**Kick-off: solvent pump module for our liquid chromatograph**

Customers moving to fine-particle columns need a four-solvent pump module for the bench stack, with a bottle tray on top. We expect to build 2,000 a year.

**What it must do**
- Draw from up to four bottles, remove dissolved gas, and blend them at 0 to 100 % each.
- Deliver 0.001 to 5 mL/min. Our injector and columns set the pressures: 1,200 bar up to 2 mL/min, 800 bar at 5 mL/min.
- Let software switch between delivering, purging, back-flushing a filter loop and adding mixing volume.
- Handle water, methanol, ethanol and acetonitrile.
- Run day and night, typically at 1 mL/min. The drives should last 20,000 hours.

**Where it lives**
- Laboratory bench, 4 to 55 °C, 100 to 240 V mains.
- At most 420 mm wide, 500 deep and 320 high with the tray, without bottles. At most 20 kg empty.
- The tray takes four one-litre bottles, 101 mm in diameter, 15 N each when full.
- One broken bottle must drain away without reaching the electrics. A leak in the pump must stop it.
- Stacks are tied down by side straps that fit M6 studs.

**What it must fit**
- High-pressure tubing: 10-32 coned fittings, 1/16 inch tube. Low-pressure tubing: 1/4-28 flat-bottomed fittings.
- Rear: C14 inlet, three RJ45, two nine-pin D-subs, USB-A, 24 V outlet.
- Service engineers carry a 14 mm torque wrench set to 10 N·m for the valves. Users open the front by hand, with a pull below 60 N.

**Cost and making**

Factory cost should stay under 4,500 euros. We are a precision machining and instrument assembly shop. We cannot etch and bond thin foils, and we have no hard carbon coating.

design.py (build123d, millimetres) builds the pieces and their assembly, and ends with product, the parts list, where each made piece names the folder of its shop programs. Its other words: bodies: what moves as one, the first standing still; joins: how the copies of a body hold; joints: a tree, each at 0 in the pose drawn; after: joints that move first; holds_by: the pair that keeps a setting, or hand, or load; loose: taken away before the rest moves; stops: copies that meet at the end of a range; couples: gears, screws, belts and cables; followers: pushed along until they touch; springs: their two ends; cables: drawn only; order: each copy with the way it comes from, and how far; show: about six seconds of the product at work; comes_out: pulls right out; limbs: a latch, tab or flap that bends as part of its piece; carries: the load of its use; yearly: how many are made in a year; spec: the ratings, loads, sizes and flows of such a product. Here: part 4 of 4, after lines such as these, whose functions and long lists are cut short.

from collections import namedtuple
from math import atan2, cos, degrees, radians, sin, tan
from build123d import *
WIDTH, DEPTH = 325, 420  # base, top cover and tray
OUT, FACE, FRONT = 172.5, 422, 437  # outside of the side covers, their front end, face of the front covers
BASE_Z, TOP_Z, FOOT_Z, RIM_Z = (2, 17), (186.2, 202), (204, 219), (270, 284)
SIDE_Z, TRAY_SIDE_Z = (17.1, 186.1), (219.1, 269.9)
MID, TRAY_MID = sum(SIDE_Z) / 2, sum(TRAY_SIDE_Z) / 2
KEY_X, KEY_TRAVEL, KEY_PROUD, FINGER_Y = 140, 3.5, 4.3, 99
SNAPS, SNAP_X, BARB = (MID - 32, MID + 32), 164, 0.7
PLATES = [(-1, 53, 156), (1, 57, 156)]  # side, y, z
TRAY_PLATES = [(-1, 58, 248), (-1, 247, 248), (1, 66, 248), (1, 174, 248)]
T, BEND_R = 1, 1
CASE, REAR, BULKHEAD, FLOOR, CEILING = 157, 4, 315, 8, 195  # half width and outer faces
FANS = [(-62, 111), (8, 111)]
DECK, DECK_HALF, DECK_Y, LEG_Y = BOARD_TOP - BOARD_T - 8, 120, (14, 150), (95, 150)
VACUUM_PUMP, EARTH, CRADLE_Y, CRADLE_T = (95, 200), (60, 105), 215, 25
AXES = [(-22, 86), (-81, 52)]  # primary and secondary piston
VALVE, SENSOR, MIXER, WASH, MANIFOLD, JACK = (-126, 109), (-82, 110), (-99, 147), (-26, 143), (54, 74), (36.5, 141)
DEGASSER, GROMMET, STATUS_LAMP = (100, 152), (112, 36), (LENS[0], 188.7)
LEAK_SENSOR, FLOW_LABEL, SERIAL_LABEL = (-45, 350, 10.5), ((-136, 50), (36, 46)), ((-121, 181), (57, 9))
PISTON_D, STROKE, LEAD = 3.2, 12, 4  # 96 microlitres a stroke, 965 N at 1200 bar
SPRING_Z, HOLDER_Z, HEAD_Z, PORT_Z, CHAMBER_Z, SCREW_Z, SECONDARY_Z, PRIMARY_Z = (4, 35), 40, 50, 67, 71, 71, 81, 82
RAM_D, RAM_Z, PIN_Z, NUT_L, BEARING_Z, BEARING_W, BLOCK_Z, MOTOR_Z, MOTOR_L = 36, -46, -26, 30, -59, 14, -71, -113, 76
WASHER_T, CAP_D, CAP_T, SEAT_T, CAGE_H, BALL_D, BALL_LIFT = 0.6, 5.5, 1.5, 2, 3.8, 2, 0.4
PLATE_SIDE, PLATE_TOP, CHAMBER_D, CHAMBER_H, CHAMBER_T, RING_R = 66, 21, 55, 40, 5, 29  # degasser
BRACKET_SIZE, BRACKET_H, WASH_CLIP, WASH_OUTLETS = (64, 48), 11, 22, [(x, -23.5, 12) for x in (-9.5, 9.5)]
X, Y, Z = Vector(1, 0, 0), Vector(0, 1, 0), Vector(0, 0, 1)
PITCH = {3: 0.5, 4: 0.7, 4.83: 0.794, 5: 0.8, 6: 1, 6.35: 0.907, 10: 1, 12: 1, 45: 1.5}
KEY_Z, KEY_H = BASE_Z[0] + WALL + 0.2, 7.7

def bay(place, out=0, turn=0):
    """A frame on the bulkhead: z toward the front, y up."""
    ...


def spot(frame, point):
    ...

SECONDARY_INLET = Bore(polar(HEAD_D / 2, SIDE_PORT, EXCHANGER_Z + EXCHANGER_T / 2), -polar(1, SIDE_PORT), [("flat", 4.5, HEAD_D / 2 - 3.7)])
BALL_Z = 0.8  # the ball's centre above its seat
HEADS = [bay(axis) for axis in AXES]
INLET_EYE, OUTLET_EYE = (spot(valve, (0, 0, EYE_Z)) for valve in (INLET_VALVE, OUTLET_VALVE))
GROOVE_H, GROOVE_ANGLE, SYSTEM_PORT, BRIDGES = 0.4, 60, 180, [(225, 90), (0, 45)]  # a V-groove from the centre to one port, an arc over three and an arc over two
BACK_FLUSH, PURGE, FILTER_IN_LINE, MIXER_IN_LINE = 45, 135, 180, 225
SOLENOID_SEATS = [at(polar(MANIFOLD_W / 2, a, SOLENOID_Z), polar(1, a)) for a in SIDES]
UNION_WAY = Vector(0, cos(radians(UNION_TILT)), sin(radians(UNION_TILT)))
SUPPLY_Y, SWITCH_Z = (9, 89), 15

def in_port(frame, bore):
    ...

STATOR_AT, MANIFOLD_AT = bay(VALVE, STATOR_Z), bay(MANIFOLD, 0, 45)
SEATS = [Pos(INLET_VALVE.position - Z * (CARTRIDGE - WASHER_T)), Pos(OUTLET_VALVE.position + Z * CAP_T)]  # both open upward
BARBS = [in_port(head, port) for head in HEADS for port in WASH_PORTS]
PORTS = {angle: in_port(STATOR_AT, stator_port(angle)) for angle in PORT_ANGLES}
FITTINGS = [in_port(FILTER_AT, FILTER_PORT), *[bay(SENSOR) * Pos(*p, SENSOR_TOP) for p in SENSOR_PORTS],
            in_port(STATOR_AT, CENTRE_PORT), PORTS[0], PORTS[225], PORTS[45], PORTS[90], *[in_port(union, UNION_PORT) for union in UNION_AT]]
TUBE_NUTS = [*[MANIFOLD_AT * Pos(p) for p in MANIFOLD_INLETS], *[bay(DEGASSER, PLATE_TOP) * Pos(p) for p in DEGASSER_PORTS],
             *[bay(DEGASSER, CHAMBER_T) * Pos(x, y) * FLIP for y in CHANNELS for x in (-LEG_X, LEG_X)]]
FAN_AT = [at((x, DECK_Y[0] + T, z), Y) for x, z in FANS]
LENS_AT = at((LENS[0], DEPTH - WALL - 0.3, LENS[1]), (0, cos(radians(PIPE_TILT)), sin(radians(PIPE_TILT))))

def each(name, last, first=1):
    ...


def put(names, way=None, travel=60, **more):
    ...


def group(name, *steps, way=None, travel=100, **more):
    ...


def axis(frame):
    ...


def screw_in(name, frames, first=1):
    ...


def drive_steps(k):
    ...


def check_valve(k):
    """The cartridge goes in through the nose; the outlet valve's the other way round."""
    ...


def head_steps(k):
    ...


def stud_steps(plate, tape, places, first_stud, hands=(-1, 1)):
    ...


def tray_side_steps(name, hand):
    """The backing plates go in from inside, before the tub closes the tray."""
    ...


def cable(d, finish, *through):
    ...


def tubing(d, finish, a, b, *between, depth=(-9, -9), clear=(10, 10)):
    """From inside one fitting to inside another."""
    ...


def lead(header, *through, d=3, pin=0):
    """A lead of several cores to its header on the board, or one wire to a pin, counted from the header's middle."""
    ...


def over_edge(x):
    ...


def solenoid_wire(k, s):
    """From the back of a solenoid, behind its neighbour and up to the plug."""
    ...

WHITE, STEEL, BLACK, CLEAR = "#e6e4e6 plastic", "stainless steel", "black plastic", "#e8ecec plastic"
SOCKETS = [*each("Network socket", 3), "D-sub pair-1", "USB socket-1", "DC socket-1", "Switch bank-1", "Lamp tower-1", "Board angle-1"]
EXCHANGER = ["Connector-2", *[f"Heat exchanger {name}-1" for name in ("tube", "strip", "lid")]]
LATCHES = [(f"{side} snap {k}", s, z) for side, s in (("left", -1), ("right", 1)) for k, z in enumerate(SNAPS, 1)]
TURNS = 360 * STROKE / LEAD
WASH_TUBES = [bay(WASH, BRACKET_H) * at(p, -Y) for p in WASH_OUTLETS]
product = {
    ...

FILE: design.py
    "joins": [
        ["Window-1", "Front frame-1", "glue"], ["Tray label-1", "Right tray side-1", "glue"], ["Valve cap-1", "Check valve body-2", "press"], ["Leak hose-1", "Leak funnel-1", "press"],
        *[[name, "Chassis-1", "glue"] for name in ("Rating label-1", "Address label-1", "Flow label-1", "Serial label-1", "Drive cradle-1")],
        *[[name, "Chassis-1", "snap"] for name in ("Grommet-1", "Status lamp-1", "Solenoid socket-1")],
        *[[a, b, "snap"] for a, b in (("Status lens-1", "Top cover-1"), ("Power key-1", "Push rod-1"), ("Slot plug-1", "Left side cover-1"), ("Slot plug-2", "Right side cover-1"),
                                      ("Leak funnel-1", "Funnel holder-1"), ("Wash pump-1", "Wash bracket-1"), ("Solenoid plug-1", "Solenoid socket-1"))],
        *[[name, "Leak sensor-1", "solder"] for name in each("Leak thermistor", 2)], *[[name, "Solenoid socket-1", "press"] for name in each("Socket contact", 8)],
        *[join for plate, tape, places, cover, first in (("Stud plate", "Plate tape", PLATES, "side cover", 0), ("Tray plate", "Tray tape", TRAY_PLATES, "tray side", 2))
          for k, (side, y, z) in enumerate(places, 1) for join in (
              [f"Stud-{first + k}", f"{plate}-{k}", "weld"], [f"{tape}-{k}", f"{plate}-{k}", "glue"], [f"{tape}-{k}", f"{'Left' if side < 0 else 'Right'} {cover}-1", "glue"])],
        *[[name, "Deck-1", "press"] for name in each("Standoff", 5)],  # clinched
        *[[f"Membrane coil-{k // 2 + 1}", f"Tube nut-{13 + k}", "crimp"] for k in range(8)],  # the nuts swage their ferrules on the tube
        *[[f"Seal cap-{k}", name, "press"] for k, name in enumerate(("Check valve body-1", "Check valve body-2", "Filter housing-1", "Secondary head-1"), 1)],
        ["Valve dowel-1", "Valve mount-1", "press"], ["Valve dowel-2", "Valve housing-1", "press"],
        *[[name, "Main board-1", "solder"] for name in SOCKETS], *[[name, "Valve shaft-1", "press"] for name in each("Rotor pin", 3)],
        *[[name, "Mixer block-1", "braze"] for name in ("Mixer lid-1", *each("Mixer union", 2))], ["Mixer stub-1", "Connector-1", "braze"],
        *[[a, b, kind] for a, b, kind in zip(EXCHANGER, EXCHANGER[1:], ("braze", "weld", "braze"))],  # the tube is laser-welded into the strip
        *[[name, "Inlet mixer-1", "braze"] for name in ("Mixer stub-1", "Inlet mixer lid-1", "Inlet mixer tube-1")],
        *[[f"{a}-{k}", f"{b}-{k}", kind] for k in (1, 2) for a, b, kind in (
            ("Piston", "Piston holder", "press"), ("Guide pin", "Ram", "press"), ("Backup ring", "Seal holder", "press"))],
        # thread locker and sealant
        *[[f"Lock nut-{k}", f"Ball screw-{k}", "glue"] for k in (1, 2)],
        *[[f"{a}-{n}", f"{b}-{(n + 1) // 2}", "glue"] for n in range(1, 5) for a, b in (("Coupling screw", "Coupling"), ("Wash barb", "Seal holder"))]],
    "joints": [
        {"name": "tray", "type": "slide", "on": "frame", "moves": "tray", "at": [0, DEPTH / 2, TOP_Z[1]], "axis": Z, "range": [0, 60], "loose": True},  # its feet only stand in seats
        {"name": "cover", "type": "slide", "on": "frame", "moves": "front cover", "at": [0, FACE, MID], "axis": Y, "range": [0, 80], "comes_out": True,
         "holds_by": ["Front frame-1", "Right side cover-1"]},  # it snaps into both side covers
        {"name": "key", "type": "slide", "on": "frame", "moves": "key", "at": [KEY_X, 260, KEY_Z], "axis": -Y, "range": [0, KEY_TRAVEL]},
        {"name": "switch", "type": "slide", "on": "frame", "moves": "button", "at": [KEY_X, SUPPLY_Y[1], SWITCH_Z], "axis": -Y, "range": [0, KEY_TRAVEL]},
        {"name": "valve", "type": "hinge", "on": "frame", "moves": "rotor", "at": STATOR_AT.position, "axis": Y},
        {"name": "outlet", "type": "screw", "on": "frame", "moves": "outlet fitting", "at": PORTS[SYSTEM_PORT].position, "axis": axis(PORTS[SYSTEM_PORT]),
         "pitch": PITCH[4.83], "range": [0, 2160], "comes_out": True, "after": {"cover": 80}},
        *[joint for k, head, seat, fan in zip((1, 2), HEADS, SEATS, FAN_AT) for joint in (
            {"name": f"drive {k}", "type": "hinge", "on": "frame", "moves": f"screw {k}", "at": spot(head, Z * BEARING_Z), "axis": -Y, "range": [0, TURNS]},
            {"name": f"ram {k}", "type": "slide", "on": "frame", "moves": f"ram {k}", "at": spot(head, Z * PIN_Z), "axis": Y, "range": [0, STROKE]},
            {"name": f"piston {k}", "type": "slide", "on": "frame", "moves": f"piston {k}", "at": spot(head, Z * HEAD_Z), "axis": Y, "range": [0, STROKE]},
            {"name": f"ball {k}", "type": "slide", "on": "frame", "moves": f"ball {k}", "at": spot(seat, Z * (SEAT_T + BALL_Z)), "axis": Z,
             "range": [0, BALL_LIFT], "holds_by": "load"},
            {"name": f"fan {k}", "type": "hinge", "on": "frame", "moves": f"fan {k}", "at": fan.position, "axis": Y})]],
    "stops": [*[{"joint": "key", "at": end, "between": ["Push rod-1", "Chassis-1"]} for end in (0, KEY_TRAVEL)],
              *[stop for k in (1, 2) for stop in (
                  *[{"joint": f"ram {k}", "at": end, "between": [f"Guide pin-{k}", f"Drive barrel-{k}"]} for end in (0, STROKE)],
                  {"joint": f"ball {k}", "at": 0, "between": [f"Valve ball-{k}", f"Valve seat-{k}"]},
                  {"joint": f"ball {k}", "at": BALL_LIFT, "between": [f"Valve ball-{k}", f"Ball cage-{k}"]})]],
    "couples": [{"follows": f"ram {k}", "drive": f"drive {k}", "ratio": LEAD / 360, "between": [f"Ball nut-{k}", f"Ball screw-{k}"]} for k in (1, 2)],
    "followers": [{"joint": "switch", "between": ["Switch button-1", "Push rod-1"], "toward": -1},
                  *[{"joint": f"piston {k}", "between": [f"Piston holder-{k}", f"Ram-{k}"], "toward": -1} for k in (1, 2)],
                  *[{"joint": name, "between": [name, f"{name.split()[0].title()} side cover-1"], "toward": -1} for name, s, z in LATCHES]],
    "springs": [{"copy": f"Piston spring-{k}", "from": [f"piston {k}", spot(head, Z * SPRING_Z[0])], "to": ["frame", spot(head, Z * SPRING_Z[1])]} for k, head in enumerate(HEADS, 1)],
    "limbs": [{"name": name, "of": "Front frame-1", "box": [[s * (SNAP_X - 1) - 2.5, FACE - 8, z - 4], [s * (SNAP_X - 1) + 2.5, FACE + 9.5, z + 4]],
               "at": [s * (SNAP_X - 1.4), FACE + 9.5, z], "axis": [0, 0, -s], "range": [0, 5]} for name, s, z in LATCHES],
    "cables": [
        tubing(0.8, STEEL, FITTINGS[0], FITTINGS[2], ((-84, 380, 100), (0, -0.3, 1))),  # filter to pressure sensor
        tubing(1.2, "blue plastic", FITTINGS[1], FITTINGS[3], ((-100, 388, 111), -X)),  # sensor to the valve's centre
        tubing(1.2, "green plastic", FITTINGS[4], FITTINGS[5], ((-150, 378, 85), -Z), ((-130, 378, 72), X)),  # filter loop
        tubing(1.2, "green plastic", FITTINGS[6], FITTINGS[9], ((-136, 384, 145), Z), ((-130, 370, 171), (0.6, -1, 0.1))),  # to the outlet mixer
        tubing(1.2, "green plastic", FITTINGS[7], FITTINGS[8], ((-108, 380, 147), (1, -0.2, 1)), ((-82, 366, 171), (1, -0.6, 0.2))),  # and back
        tubing(1.6, CLEAR, PORTS[315], Pos(-96, 395, 6.5), ((-128, 392, 60), -Z), clear=(16, 12), depth=(-9, 0)),  # waste
        *[tubing(1.6, CLEAR, TUBE_NUTS[k], TUBE_NUTS[8 + k], ((76 - 3 * k, 388 + 4 * k, 108 + 4 * k), (0.5, 0, 1)), depth=(-7, -7), clear=(14, 14)) for k in range(4)],  # degasser to manifold
        *[tubing(1.6, CLEAR, TUBE_NUTS[4 + k], Pos(72 + 8 * k, 400, 7), ((112 + 3 * k, 372 + 6 * k, 90), -Z), depth=(-7, 0), clear=(14, 12)) for k in range(4)],  # to the bottles, stowed in the pan
        tubing(3, CLEAR, BARBS[1], Pos(35, 384, 7), ((22, 390, 100), -Z), depth=(3, 0), clear=(10, 14)),  # from the wash bottle, stowed in the pan
        *[tubing(3, "#e3d3a0 plastic", WASH_TUBES[k], BARBS[3 * k], depth=(-4, 3), clear=(2, 10)) for k in (0, 1)],  # primary head to wash pump to secondary head
        tubing(3, CLEAR, BARBS[2], Pos(-114, 380, 7), ((-114, 366, 60), -Z), depth=(3, 0), clear=(10, 14)),  # spent wash liquid
        cable(5, CLEAR, (spot(bay(DEGASSER), Z * (CHAMBER_T - CHAMBER_H - 9)), -Y), ((98, 232, 122), (0, -0.5, -1)), ((VACUUM_PUMP[0], VACUUM_PUMP[1] + 17, 64), -Z)),  # vacuum
        cable(5, CLEAR, ((VACUUM_PUMP[0], VACUUM_PUMP[1] + 41, 36), Y), *[((GROMMET[0], BULKHEAD + y, GROMMET[1] - 2.5), Y) for y in (-12, 8)], ((84, 350, 9), -X)),  # exhaust, into the leak pan
        cable(2.6, "green plastic", ((EARTH[0] + 9, EARTH[1], FLOOR + T + 1.65), X), ((90, 98, 22), -Y), ((90, SUPPLY_Y[1], 22), -Y)),  # earth
        lead("supply", ((90, 70, 54), Z), ((95, 160, 110), Z), ((62, 152, 182), -Y), d=5),
        *[lead(f"fan {k}", ((x + 22, 40, z + 22), Y), ((x + 22, 150, 138), Y), *over_edge(x + 22)[1:], d=2.4) for k, (x, z) in enumerate(FANS, 1)],
        *[lead(f"{name} {k}", ((x, y, z + r), Z), *[((x + dx, 150, 132), Y)] * (y < DECK_Y[1]), *over_edge(x + dx), d=4) for k, (x, z) in enumerate(AXES, 1) for name, y, r, dx in (("motor", 162, 28, 0), ("encoder", 117, 22, 8))],
        lead("valve", ((VALVE[0], 204, VALVE[1]), -Y), *over_edge(-95), d=4),
        lead("wash", ((WASH[0], BULKHEAD + BRACKET_H - 35, WASH[1]), -Y), ((-10, 160, 182), -Y)),
        lead("vacuum", ((VACUUM_PUMP[0], VACUUM_PUMP[1] - 38, 32), -Y), *over_edge(20)),
        lead("vacuum sensor", ((VACUUM_PUMP[0] - 16, VACUUM_PUMP[1] + 17, 40), -X), ((20, 190, 130), (-1, -0.3, 0.5)), *over_edge(-68), d=2.4),
        lead("pressure", ((SENSOR[0], BULKHEAD, SENSOR[1]), -Y), ((SENSOR[0], 280, 120), -Y), *over_edge(-110)),
        *[solenoid_wire(k, s) for k in range(4) for s in (-1, 1)],
        lead("solenoids", (spot(bay(JACK), Z * -14), -Y), ((30, 160, 182), -Y), d=5),
        lead("leak", (Vector(LEAK_SENSOR) + (0, -5, 1.8), -Y), ((40, 336, 14), X), ((104, 338, 30), (1, -0.5, 0.5)),
             *[((GROMMET[0], BULKHEAD + y, GROMMET[1] + 3), -Y) for y in (8, -12)], ((64, 160, 185), -Y), d=2.4),
        *[lead("lamp", (spot(bay(STATUS_LAMP), (1.3 * s, 0, -8)), -Y), ((-100, 240, 186 + s), (1, -0.6, 0)), ((56 + s, 152, 187), (0.3, -1, 0)), d=1, pin=s / 2) for s in (-1, 1)]],
    "order": [
        put("Chassis-1"), put(["Grommet-1", "Status lamp-1", "Flow label-1", "Serial label-1"], Y, 10), put(["Rating label-1", "Address label-1"], -Y, 5),
        put(["Solenoid socket-1", *each("Socket contact", 8)], Y, 20), put("Solenoid plug-1", Y, 15), put("Top rail-1", Y, 10), put(each("Rail screw", 2), Y, 10),
        put(["Power supply-1", "Mains inlet-1", "Switch button-1"], path=[Y * 20, Z * 200]), put(each("Rear screw", 2), -Y, 12),
        put("Earth screw-1", -Z, 12), *[put(f"Earth {name}-1", Z, 10) for name in ("lug", "washer", "nut")],
        put("Vacuum pump-1", Z, 200), put(each("Vacuum pump screw", 2), -Z, 10),
        *group("degasser", put("Port plate-1"), *[step for k in range(1, 5) for step in group(
            f"coil {k}", put(f"Membrane coil-{k}"), put(each("Tube nut", 12 + 2 * k, 11 + 2 * k), Y, 22), way=-Y, travel=10)],
               put("Chamber O-ring-1", -Y, 45), put("Vacuum chamber-1", -Y, 45), way=Y, travel=60), put(each("Degasser screw", 4), Y, 30),
        *group("manifold", put("Manifold-1"), *[step for k, seat in enumerate(SOLENOID_SEATS, 1) for step in (
            put(f"Solenoid valve-{k}", axis(MANIFOLD_AT * seat), 10), put(each("Solenoid screw", 2 * k, 2 * k - 1), axis(MANIFOLD_AT * seat), 40))], way=Y, travel=20),
        put(each("Manifold screw", 2), -Y, 12), put("Drive cradle-1", Z, 200), *drive_steps(2), *drive_steps(1),
        put("Drive flange-1", Y, 20), put(each("Flange screw", 8), Y, 25),
        put(["Valve motor-1", "Valve motor shaft-1"], path=[-Y * 35, Z * 120]), put("Valve mount-1", Y, 25), put([*each("Mount screw", 4), "Valve dowel-1"], Y, 30),
        *group("valve head", put("Valve housing-1"), *[put(name, Y, 30) for name in each("Disc spring", 4)], put(["Thrust housing washer-1", "Thrust shaft washer-1"], Y, 30),
               *group("valve shaft", put("Valve shaft-1"), put(each("Rotor pin", 3), Y, 8), put("Rotor seal-1", Y, 8), way=Y, travel=40),
               put("Valve dowel-2", Y, 8), put("Stator-1", Y, 10), put(each("Stator screw", 3), Y, 20), way=Y, travel=25), put("Union nut-1", Y, 45),
        put("Pressure sensor-1", Y, 60), put(each("Sensor screw", 2), Y, 60),
        *group("mixer", put("Mixer block-1"), put("Mixer lid-1", -Z, 5), put(each("Mixer union", 2), UNION_WAY, 8), put("Mixer cover-1", Y, 45), way=Y, travel=60), put("Mixer screw-1", Y, 45),
        put(each("Wash spacer", 2), Y, 15), put("Wash bracket-1", Y, 20), put(each("Wash screw", 2), Y, 30), put("Wash pump-1", Y, 40),
        *group("deck", put("Deck-1"), put(each("Standoff", 5), -Z, 10), *[put([f"Fan frame-{k}", f"Fan rotor-{k}"], Y, 10) for k in (1, 2)], put(each("Fan screw", 8), -Y, 12),
               path=[Y * 8, Z * 200]), put(each("Deck screw", 4), Z, 20),
        *group("board", put("Main board-1"), put(SOCKETS, Z, 5), path=[Y * 8, Z * 2, Y * 14, Z * 60]),
        put(each("Board screw", 5), Z, 10), put([*each("Jack post", 4), "Rear screw-3"], -Y, 12),
        *group("heads", put("Primary head-1"), *head_steps(1), *check_valve(1), *check_valve(2),
               *group("inlet mixer", put("Inlet mixer-1"), put("Inlet mixer lid-1", -Z, 5), put("Mixer stub-1", -X, 6), put("Connector-1", -X, 12), put("Inlet mixer tube-1", X, 8),
                      put("Long tube nut-1", -Y, 40), way=X, travel=15), put("Inlet screw-1", -Z, 12),
               *group("secondary", put("Secondary head-1"), *head_steps(2), put("Seal cap-4", Y, 15),
                      *group("filter", put("Filter housing-1"), *[put(name, -Z, 6) for name in ("Gold ring-3", "Filter frit-1", "Seal cap-3")], way=Z, travel=15),
                      *group("exchanger", put(EXCHANGER[1]), put("Connector-2", X, 12), *[put(name, Y, 5) for name in EXCHANGER[2:]],
                             way=axis(in_port(HEADS[1], SECONDARY_INLET)), travel=30),
                      put("Head plug-1", Y, 15), way=-X, travel=15),
               put("Outlet screw-1", Z, 12), put("Valve cap-1", Z, 10), way=Y, travel=60),
        put(each("Head screw", 4), Y, 90), *screw_in("Fitting", FITTINGS), put(each("Tube nut", 12), Y, 12),
        *[put(name, axis(PORTS[a]), 14) for name, a in (("Blank nut-1", 270), ("Port plug-1", 135), ("Waste fitting-1", 315), ("Outlet fitting-1", SYSTEM_PORT))],
        *group("base", put("Base-1"), *group("key", put("Push rod-1"), put("Power key-1", Y, 15), path=[-Y * 8, Z * 20]),
               put(["Leak sensor-1", *each("Leak thermistor", 2)], Z, 20), put("Leak sensor screw-1", Z, 12), way=-Z, travel=40), put(each("Base screw", 4), -Z, 12),
        *group("lid", put("Lid-1"), put("Funnel holder-1", -Z, 10), put(each("Funnel screw", 2), Z, 12), way=Z, travel=200),  # all leads are plugged in before it
        put(each("Lid screw", 2), -X, 10), put(each("Lid screw", 4, 3), X, 10),
        put("Left side cover-1", path=[Z * 7, -X * 20]), put("Right side cover-1", path=[Z * 7, X * 20]), put(each("Slot plug", 2), Y, 15),
        *group("top", put("Top cover-1"), put("Status lens-1", path=[axis(LENS_AT) * -62, -Z * 20]), way=Z, travel=50), put(each("Top screw", 4), Z, 14),
        put("Leak funnel-1", Y, 30), put("Leak hose-1", in_place="threaded"),
        *stud_steps("Stud plate", "Plate tape", PLATES, 1),
        *group("tray", put("Tray front-1"), *tray_side_steps("Right", 1), *tray_side_steps("Left", -1), put("Tray foot-1", -Z, 20), put("Tray tub-1", Z, 80),
               put(each("Tray screw", 4), -Z, 16), put("Tray label-1", X, 5), way=Z, travel=30),
        *group("front cover", put("Front frame-1"), put("Window-1", Y, 40), way=Y, travel=30)],
    "show": [{"move": {"key": KEY_TRAVEL}, "seconds": 0.4}, {"move": {"key": 0}, "seconds": 0.3}, {"light": True, "seconds": 0.3}, {"move": {"cover": 80}, "seconds": 1},
             {"move": {"valve": FILTER_IN_LINE, "ball 2": BALL_LIFT}, "seconds": 0.6}, {"move": {"drive 1": TURNS, "fan 1": 1800, "fan 2": 1800}, "seconds": 1.5, "steady": True},
             {"move": {"ball 1": BALL_LIFT, "ball 2": 0}, "seconds": 0.1},
             {"move": {"drive 1": 0, "drive 2": TURNS, "fan 1": 3600, "fan 2": 3600}, "seconds": 1.5, "steady": True}, {"move": {"cover": 0}, "seconds": 0.8}],
    "carries": [{"on": ["Tray tub-1"], "newtons": 60}],
    "spec": {
        "size": [None, FRONT, RIM_Z[1]], "volts": 230, "watts": 180, "bar": 1200, "range_c": [4, 55],
        "mates": [["Stator-1", "10-32 port"], ["Port plate-1", "1/4-28 port"]],
        "wetted": ["Port plate-1", "Manifold-1", "Inlet mixer tube-1", "Connector-1", "Check valve body-1", "Ball cage-1", "Primary head-1", "Piston seal-1",
                   *EXCHANGER[1:], "Secondary head-1", "Filter housing-1", "Stator-1", "Rotor seal-1", "Mixer block-1", "Mixer lid-1", "Mixer union-1",
                   "Membrane coil-1", "Solenoid valve-1", "Valve ball-1", "Valve seat-1", "Gold washer-1", "Gold ring-1", "Piston-1", "Seal energiser-1", "Filter frit-1",
                   "Pressure sensor-1", "Inlet mixer-1", "Inlet mixer lid-1", "Mixer stub-1", "Seal cap-1", "Backup ring-1"],  # one copy of each
        "meets": ["water", "ethanol", "methanol", "acetonitrile"],
        "work": [{"drive": f"drive {k}", "by": "motor", "out": f"piston {k}", "travel": STROKE, "newtons": 965, "rated": 950} for k in (1, 2)],
        "loads": [{"in": name, "bar": 1200} for name in ("Primary head-1", "Secondary head-1")],
        "flows": [{"of": "water", "bar": 1200, "in": INLET_EYE + X * 5, "out": OUTLET_EYE - X * 5, "open": {"ball 1": BALL_LIFT, "ball 2": BALL_LIFT}, "shut": {"ball 1": 0, "ball 2": 0}},
                  *[{"of": "water", "bar": 1200, "in": spot(a, Z * -10), "out": spot(b, Z * -10), "open": {"valve": turn}, "shut": {"valve": PURGE}} for a, b, turn in (
                      (FITTINGS[3], PORTS[SYSTEM_PORT], 0), (FITTINGS[3], PORTS[0], FILTER_IN_LINE), (PORTS[225], PORTS[SYSTEM_PORT], FILTER_IN_LINE),
                      (FITTINGS[3], PORTS[45], MIXER_IN_LINE), (PORTS[90], PORTS[SYSTEM_PORT], MIXER_IN_LINE), (PORTS[0], PORTS[315], BACK_FLUSH))]],
        "acts": [
            {"act": "key press", "joint": "key", "from": 0, "to": KEY_TRAVEL, "grip": "Power key-1", "at": [KEY_X + 5, DEPTH + KEY_PROUD - 0.1, 9], "hold": "Base-1",
             "by": ["spring and latch of the bought mains switch"], "curve": [[0, 2], [2.2, 5], [2.5, 3.5], [KEY_TRAVEL, 6]], "source": "worked"},
            {"act": "pull off front cover", "joint": "cover", "from": 0, "to": 80, "grip": "Front frame-1", "at": [0, FACE, SIDE_Z[1] - 1], "hold": "Base-1",
             "by": [name for name, s, z in LATCHES], "curve": [[0, 0], [1.2, 45], [1.4, 15], [4.1, 15], [4.3, 2], [7, 0], [80, 0]], "source": "worked"},
            {"act": "fitting nut", "joint": "outlet", "from": 2160, "to": 0, "grip": "Outlet fitting-1", "at": spot(PORTS[SYSTEM_PORT], (4.25, 0, 11)), "hold": "Stator-1",
             "by": [["Outlet fitting-1", "Stator-1"]], "curve": [[2160, 5], [90, 10], [0, 400]], "source": "worked"},
            {"act": "lift", "joint": "tray", "from": 0, "to": 60, "grip": "Right tray side-1", "at": [OUT, 290, TRAY_MID], "hold": "Base-1",
             "by": ["weight"], "curve": [[0, 14], [60, 14]], "source": "worked"}]},
}
